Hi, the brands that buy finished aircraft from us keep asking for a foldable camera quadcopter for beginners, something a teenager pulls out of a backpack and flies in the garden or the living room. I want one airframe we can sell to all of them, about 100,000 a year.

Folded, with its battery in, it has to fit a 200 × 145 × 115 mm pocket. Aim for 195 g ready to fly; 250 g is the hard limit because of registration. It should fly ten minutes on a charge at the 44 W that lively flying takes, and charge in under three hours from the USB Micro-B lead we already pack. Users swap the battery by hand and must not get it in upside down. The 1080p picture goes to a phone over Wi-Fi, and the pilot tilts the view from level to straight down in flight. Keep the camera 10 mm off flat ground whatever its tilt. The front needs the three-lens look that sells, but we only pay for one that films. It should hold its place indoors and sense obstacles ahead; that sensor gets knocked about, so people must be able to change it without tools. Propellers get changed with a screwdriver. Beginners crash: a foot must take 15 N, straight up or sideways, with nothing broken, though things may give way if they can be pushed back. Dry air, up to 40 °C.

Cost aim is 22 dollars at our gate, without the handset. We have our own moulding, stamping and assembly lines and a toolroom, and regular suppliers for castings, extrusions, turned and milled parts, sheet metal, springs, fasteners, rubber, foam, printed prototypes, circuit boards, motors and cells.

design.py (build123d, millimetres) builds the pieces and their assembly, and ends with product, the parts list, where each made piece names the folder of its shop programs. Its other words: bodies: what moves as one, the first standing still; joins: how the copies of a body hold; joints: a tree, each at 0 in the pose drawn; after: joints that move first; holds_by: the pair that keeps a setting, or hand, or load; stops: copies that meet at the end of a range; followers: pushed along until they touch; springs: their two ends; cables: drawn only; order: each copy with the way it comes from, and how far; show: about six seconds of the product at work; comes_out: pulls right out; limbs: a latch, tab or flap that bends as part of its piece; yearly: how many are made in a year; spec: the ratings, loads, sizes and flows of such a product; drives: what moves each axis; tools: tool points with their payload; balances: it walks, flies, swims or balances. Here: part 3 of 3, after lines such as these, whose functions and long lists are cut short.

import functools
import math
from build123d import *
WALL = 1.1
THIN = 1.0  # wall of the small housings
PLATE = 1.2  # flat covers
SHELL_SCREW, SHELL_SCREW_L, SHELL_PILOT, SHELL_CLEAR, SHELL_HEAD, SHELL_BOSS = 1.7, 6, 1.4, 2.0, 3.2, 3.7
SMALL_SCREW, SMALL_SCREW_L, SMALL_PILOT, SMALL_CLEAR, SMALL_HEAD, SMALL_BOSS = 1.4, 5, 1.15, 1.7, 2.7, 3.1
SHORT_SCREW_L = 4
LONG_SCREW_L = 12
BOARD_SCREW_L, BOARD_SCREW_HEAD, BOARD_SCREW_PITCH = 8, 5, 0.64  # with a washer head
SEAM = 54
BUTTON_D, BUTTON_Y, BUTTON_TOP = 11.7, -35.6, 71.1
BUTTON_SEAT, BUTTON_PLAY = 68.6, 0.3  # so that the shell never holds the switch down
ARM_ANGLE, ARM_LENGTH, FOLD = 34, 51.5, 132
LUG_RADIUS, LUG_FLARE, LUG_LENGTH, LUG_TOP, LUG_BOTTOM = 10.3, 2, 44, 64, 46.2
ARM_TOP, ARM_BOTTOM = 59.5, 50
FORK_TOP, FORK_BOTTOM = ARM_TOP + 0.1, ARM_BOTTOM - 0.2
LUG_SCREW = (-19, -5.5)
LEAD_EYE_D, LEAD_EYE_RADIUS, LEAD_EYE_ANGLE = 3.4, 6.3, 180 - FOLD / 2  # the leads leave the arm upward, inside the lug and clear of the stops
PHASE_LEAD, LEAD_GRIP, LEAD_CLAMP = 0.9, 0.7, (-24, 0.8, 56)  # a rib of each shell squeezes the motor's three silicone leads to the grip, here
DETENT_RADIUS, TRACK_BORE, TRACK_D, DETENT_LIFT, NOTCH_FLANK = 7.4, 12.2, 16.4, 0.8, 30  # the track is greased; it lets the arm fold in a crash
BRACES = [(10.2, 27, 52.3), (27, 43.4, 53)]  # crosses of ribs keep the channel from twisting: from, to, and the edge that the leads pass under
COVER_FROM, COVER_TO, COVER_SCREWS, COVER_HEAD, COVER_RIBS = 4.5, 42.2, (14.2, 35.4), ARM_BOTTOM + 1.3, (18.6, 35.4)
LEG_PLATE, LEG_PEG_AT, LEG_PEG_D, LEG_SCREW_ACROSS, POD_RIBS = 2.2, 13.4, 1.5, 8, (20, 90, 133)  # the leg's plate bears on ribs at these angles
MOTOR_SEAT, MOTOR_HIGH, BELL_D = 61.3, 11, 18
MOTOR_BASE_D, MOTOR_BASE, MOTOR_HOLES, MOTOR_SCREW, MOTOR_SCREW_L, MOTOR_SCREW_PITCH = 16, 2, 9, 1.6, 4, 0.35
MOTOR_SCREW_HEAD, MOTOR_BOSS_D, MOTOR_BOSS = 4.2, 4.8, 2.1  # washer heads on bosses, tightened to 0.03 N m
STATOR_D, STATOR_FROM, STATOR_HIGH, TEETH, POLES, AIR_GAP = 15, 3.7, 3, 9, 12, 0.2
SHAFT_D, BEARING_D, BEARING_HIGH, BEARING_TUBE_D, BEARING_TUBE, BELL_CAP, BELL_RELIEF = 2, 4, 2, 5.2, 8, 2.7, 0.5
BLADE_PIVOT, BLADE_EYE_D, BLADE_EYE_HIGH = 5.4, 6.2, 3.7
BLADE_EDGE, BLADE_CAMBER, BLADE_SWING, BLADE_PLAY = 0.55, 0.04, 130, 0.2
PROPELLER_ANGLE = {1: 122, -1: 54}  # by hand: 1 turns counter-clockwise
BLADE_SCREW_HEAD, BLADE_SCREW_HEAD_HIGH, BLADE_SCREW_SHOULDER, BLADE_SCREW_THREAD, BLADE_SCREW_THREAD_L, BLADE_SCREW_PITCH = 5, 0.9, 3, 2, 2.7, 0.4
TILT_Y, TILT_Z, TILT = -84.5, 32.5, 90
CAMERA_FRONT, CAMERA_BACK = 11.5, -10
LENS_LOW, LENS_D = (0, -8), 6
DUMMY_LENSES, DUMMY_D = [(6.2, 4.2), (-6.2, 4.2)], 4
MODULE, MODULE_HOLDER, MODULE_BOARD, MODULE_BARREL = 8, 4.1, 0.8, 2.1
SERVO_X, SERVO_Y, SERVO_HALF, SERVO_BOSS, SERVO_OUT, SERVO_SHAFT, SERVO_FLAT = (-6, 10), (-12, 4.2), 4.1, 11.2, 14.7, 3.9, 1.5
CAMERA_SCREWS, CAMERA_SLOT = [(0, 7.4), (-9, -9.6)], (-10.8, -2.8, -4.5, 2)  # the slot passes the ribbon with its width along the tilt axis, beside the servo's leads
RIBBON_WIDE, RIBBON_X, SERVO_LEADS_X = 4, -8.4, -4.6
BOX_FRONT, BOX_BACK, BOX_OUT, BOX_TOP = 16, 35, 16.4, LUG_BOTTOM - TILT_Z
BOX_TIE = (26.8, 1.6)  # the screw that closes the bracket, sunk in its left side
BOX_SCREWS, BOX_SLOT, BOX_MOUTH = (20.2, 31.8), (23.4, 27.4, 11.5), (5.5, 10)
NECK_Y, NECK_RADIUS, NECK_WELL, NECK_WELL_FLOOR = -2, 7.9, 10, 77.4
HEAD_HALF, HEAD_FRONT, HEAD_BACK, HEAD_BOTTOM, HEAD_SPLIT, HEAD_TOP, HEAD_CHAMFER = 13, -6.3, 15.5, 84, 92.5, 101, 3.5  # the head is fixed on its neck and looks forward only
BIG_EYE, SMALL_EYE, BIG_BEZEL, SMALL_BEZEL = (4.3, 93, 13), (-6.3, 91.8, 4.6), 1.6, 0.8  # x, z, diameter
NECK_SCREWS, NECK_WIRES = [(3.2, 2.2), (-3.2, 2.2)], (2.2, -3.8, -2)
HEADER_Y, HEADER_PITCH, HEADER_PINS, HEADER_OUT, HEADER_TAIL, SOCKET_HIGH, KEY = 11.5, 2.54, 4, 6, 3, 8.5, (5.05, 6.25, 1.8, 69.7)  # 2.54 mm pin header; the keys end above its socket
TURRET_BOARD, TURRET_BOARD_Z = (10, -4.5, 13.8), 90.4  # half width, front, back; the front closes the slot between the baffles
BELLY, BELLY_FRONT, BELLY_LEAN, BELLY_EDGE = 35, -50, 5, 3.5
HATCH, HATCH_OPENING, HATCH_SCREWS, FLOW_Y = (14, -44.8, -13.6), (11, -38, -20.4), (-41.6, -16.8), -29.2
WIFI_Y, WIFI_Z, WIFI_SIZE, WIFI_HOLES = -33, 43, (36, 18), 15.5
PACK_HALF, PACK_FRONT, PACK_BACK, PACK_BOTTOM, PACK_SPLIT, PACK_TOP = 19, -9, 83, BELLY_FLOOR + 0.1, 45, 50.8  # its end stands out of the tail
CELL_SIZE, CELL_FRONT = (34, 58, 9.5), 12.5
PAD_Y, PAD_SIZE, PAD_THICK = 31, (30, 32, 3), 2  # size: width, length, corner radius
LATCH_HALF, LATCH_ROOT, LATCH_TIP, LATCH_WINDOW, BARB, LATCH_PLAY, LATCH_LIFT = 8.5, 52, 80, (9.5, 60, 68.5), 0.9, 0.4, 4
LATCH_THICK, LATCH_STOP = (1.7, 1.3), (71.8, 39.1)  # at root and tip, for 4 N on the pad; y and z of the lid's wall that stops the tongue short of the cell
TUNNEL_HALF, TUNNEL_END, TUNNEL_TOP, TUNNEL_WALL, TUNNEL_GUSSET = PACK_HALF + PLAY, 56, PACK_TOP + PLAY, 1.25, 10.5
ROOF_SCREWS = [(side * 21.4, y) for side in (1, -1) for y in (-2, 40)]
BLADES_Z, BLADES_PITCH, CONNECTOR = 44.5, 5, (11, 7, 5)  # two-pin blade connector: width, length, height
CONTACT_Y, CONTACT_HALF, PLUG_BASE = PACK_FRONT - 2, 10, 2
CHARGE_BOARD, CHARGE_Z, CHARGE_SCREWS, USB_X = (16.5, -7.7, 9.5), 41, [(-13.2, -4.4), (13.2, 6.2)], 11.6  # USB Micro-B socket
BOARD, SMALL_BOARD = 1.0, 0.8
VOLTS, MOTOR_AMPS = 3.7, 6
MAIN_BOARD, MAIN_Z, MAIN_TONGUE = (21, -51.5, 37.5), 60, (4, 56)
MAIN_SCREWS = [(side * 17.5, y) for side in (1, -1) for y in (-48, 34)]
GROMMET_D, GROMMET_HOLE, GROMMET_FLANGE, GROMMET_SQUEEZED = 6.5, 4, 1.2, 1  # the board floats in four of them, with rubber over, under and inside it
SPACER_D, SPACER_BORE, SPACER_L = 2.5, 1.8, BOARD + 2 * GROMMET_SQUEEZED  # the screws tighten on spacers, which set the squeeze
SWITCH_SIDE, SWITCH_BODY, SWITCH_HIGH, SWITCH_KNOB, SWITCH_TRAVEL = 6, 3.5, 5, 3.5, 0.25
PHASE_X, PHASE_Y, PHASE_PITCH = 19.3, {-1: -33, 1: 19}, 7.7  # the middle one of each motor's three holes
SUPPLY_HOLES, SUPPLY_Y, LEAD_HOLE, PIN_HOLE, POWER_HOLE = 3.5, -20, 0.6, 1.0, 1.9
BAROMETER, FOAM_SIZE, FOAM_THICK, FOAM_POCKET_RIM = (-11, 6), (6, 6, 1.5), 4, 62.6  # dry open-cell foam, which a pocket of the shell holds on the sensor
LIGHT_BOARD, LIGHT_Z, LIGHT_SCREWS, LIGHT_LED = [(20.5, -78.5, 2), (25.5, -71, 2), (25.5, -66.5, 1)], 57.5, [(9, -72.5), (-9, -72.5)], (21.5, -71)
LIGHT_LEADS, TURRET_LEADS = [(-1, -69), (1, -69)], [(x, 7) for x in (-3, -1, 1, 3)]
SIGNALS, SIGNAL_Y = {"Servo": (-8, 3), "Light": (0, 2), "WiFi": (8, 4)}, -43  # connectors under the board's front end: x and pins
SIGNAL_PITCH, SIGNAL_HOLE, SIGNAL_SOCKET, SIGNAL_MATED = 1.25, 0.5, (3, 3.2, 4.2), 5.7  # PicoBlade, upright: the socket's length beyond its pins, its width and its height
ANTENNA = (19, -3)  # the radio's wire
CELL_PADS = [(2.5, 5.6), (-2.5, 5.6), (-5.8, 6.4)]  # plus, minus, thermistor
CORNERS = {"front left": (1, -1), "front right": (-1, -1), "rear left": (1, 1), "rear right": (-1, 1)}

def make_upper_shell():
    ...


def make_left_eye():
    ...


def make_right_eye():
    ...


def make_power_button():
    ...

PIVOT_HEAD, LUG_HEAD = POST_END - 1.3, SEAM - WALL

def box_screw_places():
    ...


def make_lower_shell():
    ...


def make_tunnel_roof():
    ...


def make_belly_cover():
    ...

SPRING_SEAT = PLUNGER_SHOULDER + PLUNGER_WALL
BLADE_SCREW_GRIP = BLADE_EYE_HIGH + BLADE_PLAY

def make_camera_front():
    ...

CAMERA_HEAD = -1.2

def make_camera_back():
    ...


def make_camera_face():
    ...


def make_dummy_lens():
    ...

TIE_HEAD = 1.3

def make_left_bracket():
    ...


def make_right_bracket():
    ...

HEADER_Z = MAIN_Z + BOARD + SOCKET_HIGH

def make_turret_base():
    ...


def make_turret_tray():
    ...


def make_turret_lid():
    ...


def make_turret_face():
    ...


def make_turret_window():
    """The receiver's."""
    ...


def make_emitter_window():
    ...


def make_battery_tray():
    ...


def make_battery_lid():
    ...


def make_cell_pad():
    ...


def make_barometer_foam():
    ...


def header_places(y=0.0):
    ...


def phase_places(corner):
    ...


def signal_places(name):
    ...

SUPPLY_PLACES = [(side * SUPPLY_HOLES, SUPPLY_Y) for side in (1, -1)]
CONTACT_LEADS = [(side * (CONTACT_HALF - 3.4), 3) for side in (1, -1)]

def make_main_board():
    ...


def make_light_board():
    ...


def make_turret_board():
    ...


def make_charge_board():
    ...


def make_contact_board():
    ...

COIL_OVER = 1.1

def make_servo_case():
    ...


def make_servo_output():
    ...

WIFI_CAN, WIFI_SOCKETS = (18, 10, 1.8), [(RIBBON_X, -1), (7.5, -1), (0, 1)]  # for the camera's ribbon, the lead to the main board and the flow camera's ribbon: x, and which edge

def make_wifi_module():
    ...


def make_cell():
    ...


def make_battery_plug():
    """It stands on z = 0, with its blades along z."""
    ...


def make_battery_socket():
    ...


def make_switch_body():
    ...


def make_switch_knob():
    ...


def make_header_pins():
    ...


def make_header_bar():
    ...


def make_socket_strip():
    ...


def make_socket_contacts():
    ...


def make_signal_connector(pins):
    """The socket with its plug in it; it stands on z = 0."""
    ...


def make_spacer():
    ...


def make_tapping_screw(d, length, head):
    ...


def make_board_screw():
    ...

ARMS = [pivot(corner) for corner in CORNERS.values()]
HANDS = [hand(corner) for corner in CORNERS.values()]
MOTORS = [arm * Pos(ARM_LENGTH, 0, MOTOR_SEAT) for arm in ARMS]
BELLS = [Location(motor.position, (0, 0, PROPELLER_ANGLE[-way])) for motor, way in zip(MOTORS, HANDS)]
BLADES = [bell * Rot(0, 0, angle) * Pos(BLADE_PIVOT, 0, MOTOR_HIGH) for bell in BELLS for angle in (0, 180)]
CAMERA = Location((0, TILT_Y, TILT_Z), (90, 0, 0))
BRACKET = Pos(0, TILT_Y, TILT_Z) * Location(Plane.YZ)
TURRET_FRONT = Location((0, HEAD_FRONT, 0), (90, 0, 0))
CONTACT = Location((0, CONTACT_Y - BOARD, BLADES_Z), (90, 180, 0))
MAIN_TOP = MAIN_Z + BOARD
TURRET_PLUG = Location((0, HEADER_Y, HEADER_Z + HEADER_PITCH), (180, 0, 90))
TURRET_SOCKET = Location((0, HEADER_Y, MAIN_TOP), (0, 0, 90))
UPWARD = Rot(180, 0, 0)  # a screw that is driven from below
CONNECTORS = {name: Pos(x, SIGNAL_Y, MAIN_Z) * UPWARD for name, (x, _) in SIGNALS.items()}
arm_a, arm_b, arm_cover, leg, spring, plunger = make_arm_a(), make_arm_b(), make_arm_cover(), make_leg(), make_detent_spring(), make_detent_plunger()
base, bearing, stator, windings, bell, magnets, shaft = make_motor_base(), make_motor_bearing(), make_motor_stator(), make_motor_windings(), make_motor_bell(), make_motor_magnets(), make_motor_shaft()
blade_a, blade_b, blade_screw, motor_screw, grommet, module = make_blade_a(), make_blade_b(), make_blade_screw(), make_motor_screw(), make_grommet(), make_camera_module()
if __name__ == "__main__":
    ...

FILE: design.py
    dummy_lens, spacer, board_screw, shell_screw = make_dummy_lens(), make_spacer(), make_board_screw(), make_tapping_screw(SHELL_SCREW, SHELL_SCREW_L, SHELL_HEAD)
    small_screw, short_screw, long_screw = (make_tapping_screw(SMALL_SCREW, length, SMALL_HEAD) for length in (SMALL_SCREW_L, SHORT_SCREW_L, LONG_SCREW_L))
    assembly = Compound(children=[
        Location() * make_upper_shell(),  # Upper shell-1
        Location() * make_lower_shell(),  # Lower shell-1
        Location() * make_tunnel_roof(),  # Tunnel roof-1
        Location() * make_belly_cover(),  # Belly cover-1
        Location() * make_left_eye(),  # Left eye-1
        Location() * make_right_eye(),  # Right eye-1
        Pos(0, BUTTON_Y) * make_power_button(),  # Power button-1
        *[arm * arm_a for arm, way in zip(ARMS, HANDS) if way > 0],  # Arm A
        *[arm * arm_b for arm, way in zip(ARMS, HANDS) if way < 0],  # Arm B
        *[arm * arm_cover for arm in ARMS],  # Arm cover
        *[arm * Pos(ARM_LENGTH, 0) * leg for arm in ARMS],  # Leg
        *[arm * Pos(DETENT_RADIUS, 0, SPRING_SEAT) * spring for arm in ARMS],  # Detent spring
        *[arm * Pos(DETENT_RADIUS, 0) * plunger for arm in ARMS],  # Detent plunger
        *[motor * base for motor in MOTORS],  # Motor base
        *[motor * Pos(0, 0, z) * bearing for motor in MOTORS for z in (0, BEARING_TUBE - BEARING_HIGH)],  # Motor bearing
        *[motor * stator for motor in MOTORS],  # Motor stator
        *[motor * windings for motor in MOTORS],  # Motor windings
        *[place * bell for place in BELLS],  # Motor bell
        *[place * magnets for place in BELLS],  # Motor magnets
        *[place * shaft for place in BELLS],  # Motor shaft
        *[place * Pos(0, 0, BLADE_PLAY / 2) * blade_a for k, place in enumerate(BLADES) if HANDS[k // 2] < 0],  # Blade A
        *[place * Pos(0, 0, BLADE_PLAY / 2) * blade_b for k, place in enumerate(BLADES) if HANDS[k // 2] > 0],  # Blade B
        *[place * blade_screw for place in BLADES],  # Blade screw
        BRACKET * make_left_bracket(),  # Left bracket-1
        BRACKET * make_right_bracket(),  # Right bracket-1
        CAMERA * make_camera_front(),  # Camera front-1
        CAMERA * make_camera_back(),  # Camera back-1
        CAMERA * make_camera_face(),  # Camera face-1
        *[CAMERA * Pos(*at, CAMERA_FRONT - THIN) * dummy_lens for at in DUMMY_LENSES],  # Dummy lens
        CAMERA * Pos(*LENS_LOW, CAMERA_FRONT - THIN - PLATE) * module,  # Camera module-1
        CAMERA * make_servo_case(),  # Servo case-1
        BRACKET * make_servo_output(),  # Servo output-1
        Pos(0, FLOW_Y, BELLY) * UPWARD * module,  # Flow camera-1
        Pos(0, WIFI_Y, WIFI_Z) * make_wifi_module(),  # WiFi module-1
        Location() * make_turret_base(),  # Turret base-1
        Location() * make_turret_tray(),  # Turret tray-1
        Location() * make_turret_lid(),  # Turret lid-1
        TURRET_FRONT * make_turret_face(),  # Turret face-1
        TURRET_FRONT * make_turret_window(),  # Turret window-1
        TURRET_FRONT * Pos(*SMALL_EYE[:2]) * make_emitter_window(),  # Emitter window-1
        Pos(0, 0, TURRET_BOARD_Z) * make_turret_board(),  # Turret board-1
        TURRET_PLUG * make_header_bar(),  # Turret plug-1
        TURRET_PLUG * make_header_pins(),  # Turret plug pins-1
        Pos(0, 0, MAIN_Z) * make_main_board(),  # Main board-1
        TURRET_SOCKET * make_socket_strip(),  # Turret socket-1
        TURRET_SOCKET * make_socket_contacts(),  # Turret socket contacts-1
        Pos(0, BUTTON_Y, MAIN_TOP) * make_switch_body(),  # Power switch-1
        Pos(0, BUTTON_Y, MAIN_TOP) * make_switch_knob(),  # Power switch knob-1
        Pos(*BAROMETER, MAIN_TOP) * make_barometer_foam(),  # Barometer foam-1
        CONNECTORS["Servo"] * make_signal_connector(SIGNALS["Servo"][1]),  # Servo connector-1
        CONNECTORS["Light"] * make_signal_connector(SIGNALS["Light"][1]),  # Light connector-1
        CONNECTORS["WiFi"] * make_signal_connector(SIGNALS["WiFi"][1]),  # WiFi connector-1
        *[Pos(*at, MAIN_TOP) * grommet for at in MAIN_SCREWS],  # Board grommet
        *[Pos(*at, MAIN_Z - GROMMET_SQUEEZED) * spacer for at in MAIN_SCREWS],  # Board spacer
        Pos(0, 0, LIGHT_Z) * make_light_board(),  # Light board-1
        CONTACT * make_contact_board(),  # Contact board-1
        CONTACT * Pos(0, 0, BOARD) * make_battery_plug(),  # Battery plug-1
        Location() * make_battery_tray(),  # Battery tray-1
        Location() * make_battery_lid(),  # Battery lid-1
        Pos(0, PAD_Y, PACK_BOTTOM + THIN) * make_cell_pad(),  # Cell pad-1
        Pos(0, CELL_FRONT, PACK_BOTTOM + THIN + PAD_THICK) * make_cell(),  # Cell-1
        Pos(0, 0, CHARGE_Z) * make_charge_board(),  # Charge board-1
        Pos(0, 0, CHARGE_Z + BOARD) * make_battery_socket(),  # Battery socket-1
        *[motor * Rot(0, 0, 45 + 90 * k) * Pos(MOTOR_HOLES / 2, 0, -MOTOR_BOSS) * UPWARD * motor_screw for motor in MOTORS for k in range(4)],  # Motor screw
        *[arm * Pos(0, 0, PIVOT_HEAD) * UPWARD * shell_screw for arm in ARMS],  # Shell screw
        *[arm * Pos(LUG_SCREW[0], way * LUG_SCREW[1], LUG_HEAD) * UPWARD * shell_screw for arm, way in zip(ARMS, HANDS)],  # Shell screw
        *[Pos(*at, MAIN_Z - GROMMET_SQUEEZED) * UPWARD * board_screw for at in MAIN_SCREWS],  # Board screw
        *[Pos(*at, LUG_BOTTOM - THIN) * UPWARD * shell_screw for at in box_screw_places()],  # Bracket screw
        BRACKET * Pos(*BOX_TIE, TIE_HEAD) * shell_screw,  # Bracket screw-3
        *[arm * Pos(ARM_LENGTH, side * LEG_SCREW_ACROSS, ARM_BOTTOM) * UPWARD * shell_screw for arm in ARMS for side in (1, -1)],  # Leg screw
        *[arm * Pos(at, 0, COVER_HEAD) * UPWARD * small_screw for arm in ARMS for at in COVER_SCREWS],  # Cover screw
        *[Pos(0, y, BELLY - PLATE) * UPWARD * small_screw for y in HATCH_SCREWS],  # Cover screw
        *[Pos(*at, TUNNEL_TOP + THIN) * small_screw for at in ROOF_SCREWS],  # Roof screw
        *[CAMERA * Pos(*at, CAMERA_HEAD) * UPWARD * small_screw for at in CAMERA_SCREWS],  # Camera screw
        *[Pos(*at, LIGHT_Z) * UPWARD * short_screw for at in LIGHT_SCREWS],  # Small board screw
        *[Pos(side * WIFI_HOLES, WIFI_Y, WIFI_Z + SMALL_BOARD) * short_screw for side in (1, -1)],  # Small board screw
        *[Pos(*at, CHARGE_Z + BOARD) * short_screw for at in CHARGE_SCREWS],  # Small board screw
        *[Pos(*at, HEAD_BOTTOM - THIN) * UPWARD * long_screw for at in NECK_SCREWS],  # Turret screw
    ])


def point(place, x=0.0, y=0.0, z=0.0):
    return [round(v, 2) for v in (place * Pos(x, y, z)).position]


def copies(name, *numbers):
    return [f"{name}-{n}" for n in numbers]


def made(name, material, finish, **more):
    return {name: {"folder": name.lower().replace(" ", "_"), "material": material, "finish": finish, **more}}


def bought(name, what, material, finish, grams, **more):
    return {name: {"bought": what, "material": material, "finish": finish, "grams": grams, **more}}


def tapped(d, pitch, places, z0, z1):
    return [{"male": False, "d": d, "pitch": pitch, "from": [x, y, z0], "to": [x, y, z1]} for x, y in places]


def threaded(d, pitch, length):
    return [{"male": True, "d": d, "pitch": pitch, "from": [0, 0, 0], "to": [0, 0, -length]}]


def put(names, way=None, travel=20):
    return {"put": [names] if isinstance(names, str) else names, **({"from": way, "travel": travel} if way else {})}


def cable(d, colour, start, end, *through):
    """A lead through (body, point) that leaves along start and arrives along end."""
    at = [Vector(p) for _, p in through]
    ways = [Vector(start), *((b - a).normalized() + (c - b).normalized() for a, b, c in zip(at, at[1:], at[2:])), Vector(end)]
    return {"d": d, "finish": f"{colour} plastic", "through": [[body, [round(v, 2) for v in p], [round(v, 3) for v in way.normalized()]] for (body, _), p, way in zip(through, at, ways)]}


def on(body, *points):
    return [(body, p) for p in points]


UP, DOWN, FORE, AFT, LEFT, RIGHT = [0, 0, 1], [0, 0, -1], [0, -1, 0], [0, 1, 0], [1, 0, 0], [-1, 0, 0]
GREY, BLACK, SMOKED, LENS, INFRARED = "#8b909b plastic", "#262628 plastic", "#3c3c40 clear plastic", "#4a4078 plastic", "#101014 clear plastic"
MOTOR = "brushless outrunner motor 1503, 4000 KV, 3.7 V, 6 A, shaft 2"
SERVO = "micro servo 2 g, 3.7 V, coreless motor, plastic gears, 0.02 N m"
SWITCH = "tactile switch 6 x 6 x 5, surface mount, 1.6 N"
HEADER, SOCKET = "pin header 1x4, 2.54 mm pitch, straight", "pin header, female 1x4, 2.54 mm pitch, 8.5 mm high"
ARM_COPIES = [f"Arm {'A' if way > 0 else 'B'}-{k // 2 + 1}" for k, way in enumerate(HANDS)]
BLADE_COPIES = [f"Blade {'B' if HANDS[k // 2] > 0 else 'A'}-{k // 4 * 2 + k % 2 + 1}" for k in range(len(BLADES))]

bodies, joints, stops, followers, springs, drives, cables, arm_groups = {}, [], [], [], [], [], [], []
for k, (name, corner) in enumerate(CORNERS.items()):
    n, arm, way = k + 1, ARMS[k], HANDS[k]
    fixed = [f"Motor base-{n}", *copies("Motor bearing", 2 * n - 1, 2 * n), f"Motor stator-{n}", f"Motor windings-{n}"]
    turning = [f"Motor bell-{n}", f"Motor magnets-{n}", f"Motor shaft-{n}"]
    motor_screws, leg_screws, cover_screws = copies("Motor screw", *range(4 * n - 3, 4 * n + 1)), copies("Leg screw", 2 * n - 1, 2 * n), copies("Cover screw", 2 * n - 1, 2 * n)
    bodies[f"{name} arm"] = [ARM_COPIES[k], f"Arm cover-{n}", *cover_screws, f"Leg-{n}", f"Detent spring-{n}", *fixed, *motor_screws, *leg_screws]
    bodies[f"{name} plunger"] = [f"Detent plunger-{n}"]
    bodies[f"{name} rotor"] = [*turning, *copies("Blade screw", 2 * n - 1, 2 * n)]
    across_arm = round((arm.orientation.Z - PROPELLER_ANGLE[-way]) % 180 - 90)  # turns the two blade hinges square to the arm
    parked = {f"{name} rotor": -way * across_arm}
    for b in (0, 1):
        blade = BLADES[2 * k + b]
        bodies[f"{name} blade {b + 1}"] = [BLADE_COPIES[2 * k + b]]
        parked[f"{name} blade {b + 1}"] = round((arm.orientation.Z - blade.orientation.Z - across_arm) % 360 - 180)  # lays the blade back along the arm
        stops += [{"joint": f"{name} blade {b + 1}", "at": angle, "between": [BLADE_COPIES[2 * k + b], BLADE_COPIES[2 * k + 1 - b]]} for angle in (-BLADE_SWING, BLADE_SWING)]
    joints += [
        {"name": f"{name} fold", "type": "hinge", "on": "frame", "moves": f"{name} arm", "at": point(arm, z=SEAM), "axis": [0, 0, way], "range": [0, FOLD],
         "holds_by": [f"Detent plunger-{n}", "Lower shell-1"], "after": parked},
        {"name": f"{name} detent", "type": "slide", "on": f"{name} arm", "moves": f"{name} plunger", "at": point(arm, DETENT_RADIUS, 0, SEAM), "axis": UP, "range": [0, DETENT_LIFT + 0.1]},
        {"name": f"{name} rotor", "type": "hinge", "on": f"{name} arm", "moves": f"{name} rotor", "at": point(MOTORS[k], z=MOTOR_HIGH / 2), "axis": [0, 0, -way]},
        *({"name": f"{name} blade {b + 1}", "type": "hinge", "on": f"{name} rotor", "moves": f"{name} blade {b + 1}", "at": point(BLADES[2 * k + b], z=BLADE_SCREW_GRIP / 2), "axis": UP,
           "range": [-BLADE_SWING, BLADE_SWING], "holds_by": "load"} for b in (0, 1))]
    stops += [{"joint": f"{name} fold", "at": angle, "between": [ARM_COPIES[k], "Upper shell-1"]} for angle in (0, FOLD)]
    followers.append({"joint": f"{name} detent", "between": [f"Detent plunger-{n}", "Lower shell-1"], "toward": -1})
    springs.append({"copy": f"Detent spring-{n}", "from": [f"{name} plunger", point(arm, DETENT_RADIUS, 0, SPRING_SEAT)], "to": [f"{name} arm", point(arm, DETENT_RADIUS, 0, ARM_TOP - WALL)]})
    drives.append({"joint": f"{name} rotor", "by": [f"Motor stator-{n}", f"Motor magnets-{n}"], "rated": 0.009, "peak": 0.014, "speed": 88800})
    arm_groups.append({"group": f"{name} arm", "steps": [put(ARM_COPIES[k]), put(fixed + turning, UP), put(motor_screws, DOWN), put(f"Detent spring-{n}", DOWN), put(f"Detent plunger-{n}", DOWN),
                                                        put(f"Arm cover-{n}", DOWN), put(cover_screws, DOWN), put(f"Leg-{n}", DOWN), put(leg_screws, DOWN, 60)]})
    for lane, colour, (x, y) in zip((-1, 0, 1), ("red", "black", "white"), phase_places(corner)):
        side = lambda across: way * (across + lane * 1.05)
        eye, over = Vector(LEAD_EYE_RADIUS, 0).rotate(Axis.Z, LEAD_EYE_ANGLE), (FORK_TOP + LUG_TOP - WALL) / 2
        in_arm = [(ARM_LENGTH - 6.9, side(0), MOTOR_SEAT + STATOR_FROM - COIL_OVER), (ARM_LENGTH - 7, side(0), 59.5), (ARM_LENGTH - 7.5, side(0.3), 55.5), (ARM_LENGTH - 10.5, side(1.8), 53.1), (ARM_LENGTH - 12.8, side(3.2), 52.1),
                  *((along, side(4.4), ARM_BOTTOM + THIN + 0.65) for along in (COVER_SCREWS[1], BRACES[0][1], COVER_SCREWS[0])), (DETENT_RADIUS, side(5.7), 51.65), (1, side(6.1), 51.7),
                  (eye.X + 0.4, side(eye.Y + 0.3), 54.6), (eye.X, side(eye.Y), ARM_TOP - WALL - 0.4), (eye.X - 0.5, side(eye.Y), FORK_TOP + 0.2)]
        in_lug = [(eye.X - 3.6, side(eye.Y - 0.8), over), (-15, side(LEAD_CLAMP[1]), over - 0.2), *((LEAD_CLAMP[0] + along, side(LEAD_CLAMP[1]), LEAD_CLAMP[2]) for along in (2.5, 0, -4))]
        in_body = [(corner[0] * (21.6 + 1.05 * lane), PHASE_Y[corner[1]] + corner[1] * 13.5, 55.6), (x + corner[0] * 0.8, y + corner[1] * 2.2, 56.4), (x, y, MAIN_Z)]
        cables.append(cable(PHASE_LEAD, colour, DOWN, UP, *on(f"{name} arm", *(point(arm, *p) for p in in_arm)), *on("frame", *(point(arm, *p) for p in in_lug), *in_body)))

# Supply: one cell, 3.7 V (3.0 to 4.2), about 7 A in hover and 21 A at full throttle; its protection trips at 30 A. It runs over the charge board, the
#   blade connector, the contact board and two 18 AWG leads to the main board's planes. Pulling the pack isolates all.
# Battery rail, 3.7 V: four bridges of 6 A, each with three 26 AWG phase leads to its motor; two regulators; the switched rail.
# Driver rail, 3.3 V, 0.04 A, live while the pack is in: the four motor controllers, which sleep with their bridges off when no throttle signal comes.
# Switched rail, 3.7 V, 1 A: the Wi-Fi module (four-wire lead), which feeds both cameras by their ribbons; the tilt servo (three-wire lead); the light board (two leads).
# Logic rail, 3.3 V, 0.15 A, latched on by the power button, which carries only signals: flight controller, gyroscope,
#   barometer, radio, tail light, and the turret (four pins).
# The motors have no brakes or encoders; a controller that loses its motor's back-EMF, as in a stall, turns its bridge off. The handset's stop command ends the throttle signals.
# The power button also resets the four motor controllers by a line of its own, whatever the flight controller does: resistors then hold all gates off,
#   and the controllers arm again only after zero throttle.
# The leads that join the two shells lie in loops, so that they can be connected with the shells apart; those of the camera have a loop in the bracket for its tilt.
PLUG_Z, CHIN_Y, WIFI_FRONT, WIFI_BACK = MAIN_Z - SIGNAL_MATED, TILT_Y + (BOX_SLOT[0] + BOX_SLOT[1]) / 2, WIFI_Y - WIFI_SIZE[1] / 2, WIFI_Y + WIFI_SIZE[1] / 2
MOUTH_Y, MOUTH_Z, CELL_Z, WIFI_TOP = TILT_Y + BOX_FRONT + 0.5, TILT_Z + sum(BOX_MOUTH) / 2, CHARGE_Z + BOARD + 5, WIFI_Z + SMALL_BOARD
SUPPLY_LOOP = [(7.6, -19, 48), (16, -28, 48.8), (21, -42, 49.4), (23, -56, 49.8), (17.5, -62, 49.8), (12.5, -55, 49.8), (10, -42, 49.6), (4.5, -31, 51.5), (SUPPLY_HOLES, -24.5, 53.4)]
for colour, (x, y), (across, up) in zip(("red", "black"), SUPPLY_PLACES, CONTACT_LEADS):
    loop = [(math.copysign(out, x), along, z) for out, along, z in SUPPLY_LOOP]
    cables.append(cable(1.8, colour, FORE, UP, *on("frame", (across, CONTACT_Y - BOARD, BLADES_Z + up), *loop, (x, y - 0.4, MAIN_Z - 3), (x, y, MAIN_Z))))
for d, colour, (x, y) in zip((1.6, 1.6, 0.6), ("red", "black", "white"), CELL_PADS):
    cables.append(cable(d, colour, FORE, DOWN, *on("battery", (x, CELL_FRONT, CELL_Z), (x, y, CHARGE_Z + BOARD))))
for colour, (x, y), (pin, _) in zip(("red", "black"), LIGHT_LEADS, signal_places("Light")):
    cables.append(cable(0.6, colour, DOWN, UP, *on("frame", (x, y, LIGHT_Z), (x, y + 3.5, 54.5), (pin, CHIN_Y + 4, 53.5), (pin, SIGNAL_Y - 2.5, PLUG_Z - 2.4), (pin, SIGNAL_Y, PLUG_Z))))
for colour, (x, y), lead in zip(("red", "black", "yellow", "white"), header_places(HEADER_Y), TURRET_LEADS):
    neck = (NECK_WIRES[1] + NECK_WIRES[2]) / 2
    cables.append(cable(0.6, colour, FORE, UP, *on("frame", (x, y - 0.3, HEADER_Z + 4.6), (x * 0.5, 2, HEADER_Z + 5), (x * 0.4, neck, NECK_WELL_FLOOR + 2), (x * 0.4, neck, HEAD_BOTTOM + THIN / 2),
                                                   (x * 0.22, NECK_SCREWS[0][1], HEAD_BOTTOM + 3.2), (*lead, TURRET_BOARD_Z))))
TILT_LOOP = [(MOUTH_Y, MOUTH_Z), (MOUTH_Y + 2, MOUTH_Z - 3), (MOUTH_Y + 1.5, TILT_Z - 1), (MOUTH_Y + 4.5, TILT_Z - 4), (MOUTH_Y + 7.4, TILT_Z - 1), (MOUTH_Y + 7.4, MOUTH_Z - 2), (CHIN_Y - 0.3, LUG_BOTTOM - 2.5)]
NOSE_LOOP = [(6, -63, 52.5), (9, -72, 53.6), (16, -75, 54), (21, -68, 54.2), (18, -58, 53.6), (11.5, -49.5, 52.2)]  # the servo's leads lie so on the right, the Wi-Fi lead on the left
for colour, lane, (pin, _) in zip(("brown", "red", "orange"), (-0.65, 0, 0.65), signal_places("Servo")):
    x = SERVO_LEADS_X + lane
    cables.append(cable(0.6, colour, RIGHT, UP, *on("camera", point(CAMERA, SERVO_X[0], lane - 2, -2), point(CAMERA, SERVO_X[0] - 1.8, lane - 2, -4.2), point(CAMERA, x - 0.6, lane / 2 - 1, -7), point(CAMERA, x, 0, CAMERA_BACK)),
                        *on("frame", *((x, y, z) for y, z in TILT_LOOP), (x, CHIN_Y, LUG_BOTTOM + WALL), *((-out, y, z + lane) for out, y, z in NOSE_LOOP), (pin, SIGNAL_Y - 2.2, PLUG_Z - 2.4), (pin, SIGNAL_Y, PLUG_Z))))
cables += [
    cable(0.4, "black", UP, AFT, *on("camera", point(CAMERA, -1.5, LENS_LOW[1] + MODULE / 2, 5), point(CAMERA, -4.5, -1.5, 5.8), point(CAMERA, RIBBON_X, 0, 3), point(CAMERA, RIBBON_X, 0.5, CAMERA_BACK)),
          *on("frame", *((RIBBON_X, y, z) for y, z in TILT_LOOP), (RIBBON_X, CHIN_Y + 0.6, LUG_BOTTOM + WALL), (RIBBON_X, CHIN_Y + 4.5, 48.4), (RIBBON_X, BELLY_FRONT + 3, 47.6), (RIBBON_X, WIFI_FRONT, WIFI_TOP + 1))),
    cable(0.4, "black", AFT, FORE, *on("frame", (0, FLOW_Y + MODULE / 2, BELLY + MODULE_HOLDER + 0.4), (0, WIFI_BACK + 4, 40.4), (0, WIFI_BACK + 8.5, 43), (0, WIFI_BACK + 6.5, 46.5), (0, WIFI_BACK, WIFI_TOP + 1))),
    cable(1.2, "grey", FORE, UP, *on("frame", (WIFI_SOCKETS[1][0], WIFI_FRONT, WIFI_TOP + 1), (7.2, BELLY_FRONT + 2.5, 48), *NOSE_LOOP, (SIGNALS["WiFi"][0], SIGNAL_Y - 2.2, PLUG_Z - 2.4), (SIGNALS["WiFi"][0], SIGNAL_Y, PLUG_Z))),
    cable(0.8, "grey", LEFT, AFT, *on("frame", (WIFI_CAN[0] / 2 + 3, WIFI_Y + 6, WIFI_TOP + 0.4), (20, WIFI_Y + 9, 45), (23, WIFI_Y + 16, 45), (23.4, WIFI_Y + 26, 45))),  # Wi-Fi antenna
    cable(0.6, "white", UP, FORE, *on("frame", (*ANTENNA, MAIN_TOP), (ANTENNA[0], ANTENNA[1] - 3, MAIN_TOP + 3), (ANTENNA[0], ANTENNA[1] - 29, MAIN_TOP + 3))),  # radio antenna
]

CAMERA_COPIES = ["Camera front-1", "Camera back-1", "Camera face-1", *copies("Dummy lens", 1, 2), "Camera module-1", "Servo case-1", *copies("Camera screw", 1, 2)]
CONNECTOR_COPIES = [f"{name} connector-1" for name in SIGNALS]
PACK_COPIES = ["Battery tray-1", "Battery lid-1", "Cell pad-1", "Cell-1", "Charge board-1", "Battery socket-1", *copies("Small board screw", 5, 6)]
ROTORS, FOLDS = [f"{name} rotor" for name in CORNERS], [joint for joint in joints if joint["name"].endswith("fold")]
PARKED = {joint: angle for fold in FOLDS for joint, angle in fold["after"].items()}
STOWED = {joint: angle for joint, angle in PARKED.items() if joint not in ROTORS}

product = {
    "name": "Folding camera quadcopter",
    "yearly": 100000,
    "pieces": {
        **made("Upper shell", "ABS", GREY), **made("Lower shell", "ABS", BLACK), **made("Tunnel roof", "ABS", BLACK), **made("Belly cover", "ABS", BLACK),
        **made("Left eye", "PC", SMOKED), **made("Right eye", "PC", SMOKED), **made("Power button", "ABS", "#747579 plastic"),
        **made("Arm A", "ABS", BLACK), **made("Arm B", "ABS", BLACK), **made("Arm cover", "ABS", BLACK), **made("Leg", "ABS", BLACK),
        **made("Detent spring", "spring steel", "steel"), **made("Detent plunger", "acetal (POM)", "white plastic"),
        **made("Blade A", "PP", "#4c4c4e plastic"), **made("Blade B", "PP", "#4c4c4e plastic"),
        **made("Blade screw", "cold-heading steel C10C", "nickel", threads=[{"male": True, "d": BLADE_SCREW_THREAD, "pitch": BLADE_SCREW_PITCH, "from": [0, 0, -BLADE_SCREW_PITCH], "to": [0, 0, -BLADE_SCREW_THREAD_L]}]),
        **made("Left bracket", "ABS", BLACK), **made("Right bracket", "ABS", BLACK), **made("Camera front", "ABS", BLACK), **made("Camera back", "ABS", BLACK),
        **made("Camera face", "ABS", "#3a3a3d plastic"), **made("Dummy lens", "PC", LENS),
        **made("Turret base", "ABS", BLACK), **made("Turret tray", "ABS", BLACK), **made("Turret lid", "ABS", BLACK), **made("Turret face", "ABS", BLACK),
        **made("Turret window", "PC", INFRARED), **made("Emitter window", "PC", INFRARED),
        **made("Battery tray", "ABS", BLACK), **made("Battery lid", "ABS", BLACK), **made("Cell pad", "foam", "black foam"), **made("Barometer foam", "foam", "black foam"),
        **made("Main board", "FR4", "green"), **made("Light board", "FR4", "black"), **made("Turret board", "FR4", "black"), **made("Charge board", "FR4", "green"), **made("Contact board", "FR4", "green"),
        **bought("Motor base", MOTOR, "aluminium", "black anodised", 0.8, threads=tapped(MOTOR_SCREW, MOTOR_SCREW_PITCH, [point(Rot(0, 0, 45 + 90 * k), MOTOR_HOLES / 2)[:2] for k in range(4)], 0, MOTOR_BASE)),
        **bought("Motor bearing", MOTOR, "bearing steel", "steel", 0.1), **bought("Motor stator", MOTOR, "silicon steel", "dark grey", 1.7), **bought("Motor windings", MOTOR, "copper", "copper", 1.3),
        **bought("Motor bell", MOTOR, "aluminium and steel", "polished aluminium", 1.9, threads=tapped(BLADE_SCREW_THREAD, BLADE_SCREW_PITCH, [(BLADE_PIVOT, 0), (-BLADE_PIVOT, 0)], MOTOR_HIGH - BELL_RELIEF, MOTOR_HIGH - BELL_CAP)),
        **bought("Motor magnets", MOTOR, "neodymium", "nickel", 0.85), **bought("Motor shaft", MOTOR, "hardened steel", "dark grey", 0.25),
        **bought("Servo case", SERVO, "ABS", "black plastic", 1.9), **bought("Servo output", SERVO, "acetal", "white plastic", 0.1),
        **bought("Camera module", "camera module 1080p, 8 x 8, wide-angle lens, 3.3 V 0.3 W", "plastic and glass", LENS, 0.6),
        **bought("Flow camera", "optical-flow camera module, 8 x 8, 3.3 V 0.1 W", "plastic and glass", "black plastic", 0.5),
        **bought("WiFi module", "Wi-Fi video module for two cameras, 2.4 GHz, 3.7 V 1 W", "FR4", "green", 2.4),
        **bought("Cell", "lithium polymer pouch cell 953458, 3.7 V, 2000 mAh, 15 C, with protection board and thermistor", "cell in aluminium foil", "aluminium", 36),
        **bought("Battery plug", "blade connector plug, 2 pins at 5 mm, 30 A", "PA6 and brass", "black plastic", 0.4),
        **bought("Battery socket", "blade connector socket, 2 pins at 5 mm, 30 A", "PA6 and phosphor bronze", "black plastic", 0.6),
        **bought("Turret plug", HEADER, "PBT", "black plastic", 0.08), **bought("Turret plug pins", HEADER, "brass", "gold", 0.16),
        **bought("Turret socket", SOCKET, "PBT", "black plastic", 0.15), **bought("Turret socket contacts", SOCKET, "phosphor bronze", "gold", 0.02),
        **bought("Power switch", SWITCH, "PA6", "black plastic", 0.25), **bought("Power switch knob", SWITCH, "acetal", "grey plastic", 0.03),
        **{piece: entry for name, (_, pins) in SIGNALS.items()
           for piece, entry in bought(f"{name} connector", f"PicoBlade connector, {pins} pins at 1.25 mm, upright socket with its keyed plug", "PA66 and brass", "white plastic", 0.1).items()},
        **bought("Board spacer", f"round spacer {SPACER_D} x {SPACER_BORE} x {SPACER_L:g}", "brass", "brass", 0.06),
        **bought("Board grommet", f"rubber grommet for a {GROMMET_HOLE} mm hole, {GROMMET_HOLE} x {SPACER_D}, {BOARD:g} mm panel", "rubber", "black rubber", 0.1, flexible=True),
        **bought("Board screw", f"thread-forming screw with washer head {SHELL_SCREW} x {BOARD_SCREW_L}", "steel", "zinc steel", 0.2, threads=threaded(SHELL_SCREW, -BOARD_SCREW_PITCH, BOARD_SCREW_L)),
        **bought("Motor screw", f"washer-head screw M{MOTOR_SCREW} x {MOTOR_SCREW_L} with a dry nylon locking patch", "steel", "zinc steel", 0.14, threads=threaded(MOTOR_SCREW, MOTOR_SCREW_PITCH, MOTOR_SCREW_L)),
        **{name: {"bought": f"TAPPING {SHELL_SCREW}x{SHELL_SCREW_L}"} for name in ("Shell screw", "Bracket screw", "Leg screw")},
        **{name: {"bought": f"TAPPING {SMALL_SCREW}x{SMALL_SCREW_L}"} for name in ("Cover screw", "Roof screw", "Camera screw")},
        "Small board screw": {"bought": f"TAPPING {SMALL_SCREW}x{SHORT_SCREW_L}"},
        "Turret screw": {"bought": f"TAPPING {SMALL_SCREW}x{LONG_SCREW_L}"},
    },
    "bodies": {"frame": ["Upper shell-1"], **bodies, "camera": CAMERA_COPIES, "battery": PACK_COPIES,
               "button": ["Power button-1", "Power switch knob-1"]},  # the button only lies on the knob, and is free to turn
    "joins": [
        ["Left eye-1", "Upper shell-1", "glue"], ["Right eye-1", "Upper shell-1", "glue"],
        *([part, "Camera front-1", "glue"] for part in ("Camera face-1", *copies("Dummy lens", 1, 2))), ["Camera module-1", "Camera front-1", "glue"], ["Flow camera-1", "Belly cover-1", "glue"],
        ["Servo output-1", "Left bracket-1", "press"], ["Turret window-1", "Turret face-1", "glue"], ["Emitter window-1", "Turret face-1", "glue"],
        ["Turret face-1", "Turret tray-1", "glue"], ["Turret plug-1", "Turret base-1", "glue"], ["Turret base-1", "Upper shell-1", "snap"],
        ["Turret socket-1", "Main board-1", "solder"], ["Turret socket contacts-1", "Main board-1", "solder"], ["Power switch-1", "Main board-1", "solder"],
        ["Battery plug-1", "Contact board-1", "solder"], ["Battery socket-1", "Charge board-1", "solder"], *([connector, "Main board-1", "solder"] for connector in CONNECTOR_COPIES),
        ["Battery lid-1", "Battery tray-1", "glue"],  # with solvent
        ["Cell pad-1", "Battery tray-1", "glue"], ["Cell-1", "Cell pad-1", "glue"],  # the pad is self-adhesive
        *([f"Blade screw-{k + 1}", f"Motor bell-{k // 2 + 1}", "glue"] for k in range(len(BLADES))),  # a thread-locker that a screwdriver undoes
    ],
    "joints": [
        *joints,
        {"name": "camera tilt", "type": "hinge", "on": "frame", "moves": "camera", "at": [0, TILT_Y, TILT_Z], "axis": LEFT, "range": [0, TILT]},
        {"name": "battery", "type": "slide", "on": "frame", "moves": "battery", "at": [0, (PACK_FRONT + PACK_BACK) / 2, BLADES_Z], "axis": AFT, "range": [0, PACK_BACK - PACK_FRONT + 3],
         "comes_out": True, "after": {"latch": LATCH_LIFT}, "holds_by": ["latch", "Lower shell-1"]},
        {"name": "power button", "type": "slide", "on": "frame", "moves": "button", "at": [0, BUTTON_Y, BUTTON_SEAT], "axis": DOWN, "range": [0, SWITCH_TRAVEL], "holds_by": ["Power switch knob-1", "Power switch-1"]},
    ],
    "stops": [
        *stops,
        {"joint": "battery", "at": 0, "between": ["Battery tray-1", "Lower shell-1"]},
    ],
    "limbs": [{"name": "latch", "of": "Battery tray-1", "box": [[-LATCH_HALF - 0.4, LATCH_ROOT + 0.5, BELLY - 1], [LATCH_HALF + 0.4, LATCH_TIP + 0.4, PACK_BOTTOM + LATCH_THICK[0] + 0.4]],
               "at": [0, LATCH_ROOT, PACK_BOTTOM + THIN / 2], "axis": LEFT, "range": [0, LATCH_LIFT]}],
    "followers": followers,
    "springs": springs,
    "drives": [*drives, {"joint": "camera tilt", "by": ["Servo output-1", "Servo case-1"], "rated": 0.007, "peak": 0.02, "speed": 60}],
    "tools": [{"on": "Camera module-1", "at": point(CAMERA, *LENS_LOW, CAMERA_FRONT), "payload_kg": 0}],
    "balances": True,  # it flies
    "cables": cables,
    "order": [
        *arm_groups,
        {"group": "main board", "steps": [put("Main board-1"), put(["Power switch-1", "Power switch knob-1"], UP), put(["Turret socket-1", "Turret socket contacts-1"], UP), put(CONNECTOR_COPIES, DOWN),
                                          put(copies("Board grommet", 1, 2, 3, 4), DOWN), put(copies("Board spacer", 1, 2, 3, 4), DOWN)]},
        {"group": "contacts", "steps": [put("Contact board-1"), put("Battery plug-1", AFT)]},
        {"group": "camera", "steps": [put("Camera front-1"), put("Camera face-1", FORE), put(copies("Dummy lens", 1, 2), FORE), put("Camera module-1", AFT), put(["Servo case-1", "Servo output-1"], AFT), put("Camera back-1", AFT),
                                      put(copies("Camera screw", 1, 2), AFT), put("Left bracket-1", LEFT), put("Right bracket-1", RIGHT), put("Bracket screw-3", LEFT, 30)]},
        {"group": "belly cover", "steps": [put("Belly cover-1"), put("Flow camera-1", UP)]},
        {"group": "lower shell", "steps": [put("Lower shell-1"), put("@belly cover", DOWN), put(copies("Cover screw", 9, 10), DOWN), put("@camera", DOWN, 30), put(copies("Bracket screw", 1, 2), DOWN, 30),
                                           put("@contacts", UP, 25), put(["Tunnel roof-1", "WiFi module-1"], UP), put([*copies("Roof screw", 1, 2, 3, 4), *copies("Small board screw", 3, 4)], UP)]},
        {"group": "turret face", "steps": [put("Turret face-1"), put(["Turret window-1", "Emitter window-1"], AFT)]},
        {"group": "turret", "steps": [put("Turret base-1"), put(["Turret plug-1", "Turret plug pins-1"], DOWN), put("Turret tray-1", UP), put("Turret board-1", UP), put("Turret lid-1", UP),
                                      put(copies("Turret screw", 1, 2), DOWN, 35), put("@turret face", FORE)]},
        {"group": "charge board", "steps": [put("Charge board-1"), put("Battery socket-1", UP)]},
        {"group": "battery", "steps": [put("Battery tray-1"), put("@charge board", UP), put([*copies("Small board screw", 5, 6), "Cell pad-1"], UP), put("Cell-1", UP), put("Battery lid-1", UP)]},
        put("Upper shell-1"), put(["Left eye-1", "Right eye-1"], UP), put(["Power button-1", "Light board-1", "Barometer foam-1"], DOWN, 25),
        put("@main board", DOWN, 25), put([*copies("Board screw", 1, 2, 3, 4), *copies("Small board screw", 1, 2)], DOWN),
        *(put(f"@{name} arm", DOWN, 30) for name in CORNERS),
        put("@lower shell", DOWN, 60), put(copies("Shell screw", *range(1, 9)), DOWN),
        put("@turret", UP), put(BLADE_COPIES, UP), put(copies("Blade screw", *range(1, 9)), UP), put("@battery", AFT, 90),
    ],
    "show": [
        {"move": {"power button": SWITCH_TRAVEL}, "seconds": 0.3},
        {"move": {"power button": 0}, "light": True, "seconds": 0.3},
        {"move": {**{rotor: 1080 for rotor in ROTORS}, "camera tilt": TILT}, "seconds": 1.8, "steady": True},
        {"move": {**{rotor: 1800 + PARKED[rotor] for rotor in ROTORS}, "camera tilt": 0}, "seconds": 1.4},
        {"move": STOWED, "seconds": 0.6},
        {"move": {fold["name"]: FOLD for fold in FOLDS}, "seconds": 1.2},
        {"move": {fold["name"]: 0 for fold in FOLDS}, "seconds": 1},
        {"move": {blade: 0 for blade in STOWED}, "seconds": 0.5},
    ],
    "spec": {
        "grams": 195,
        "volts": VOLTS,
        "run_hours": 0.17,
        "watts": 44,  # a full cell spent in the rated ten minutes; a still hover takes about 25
        "loads": [
            {"on": "Leg-1", "newtons": 15, "way": LEFT, "at": point(MOTORS[0], 3, 0, 1 - MOTOR_SEAT)},  # a sliding landing
            {"on": "Leg-1", "newtons": 15, "way": UP, "at": point(MOTORS[0], 3, 0, -MOTOR_SEAT)},  # a hard landing on one foot
        ],
    },
}
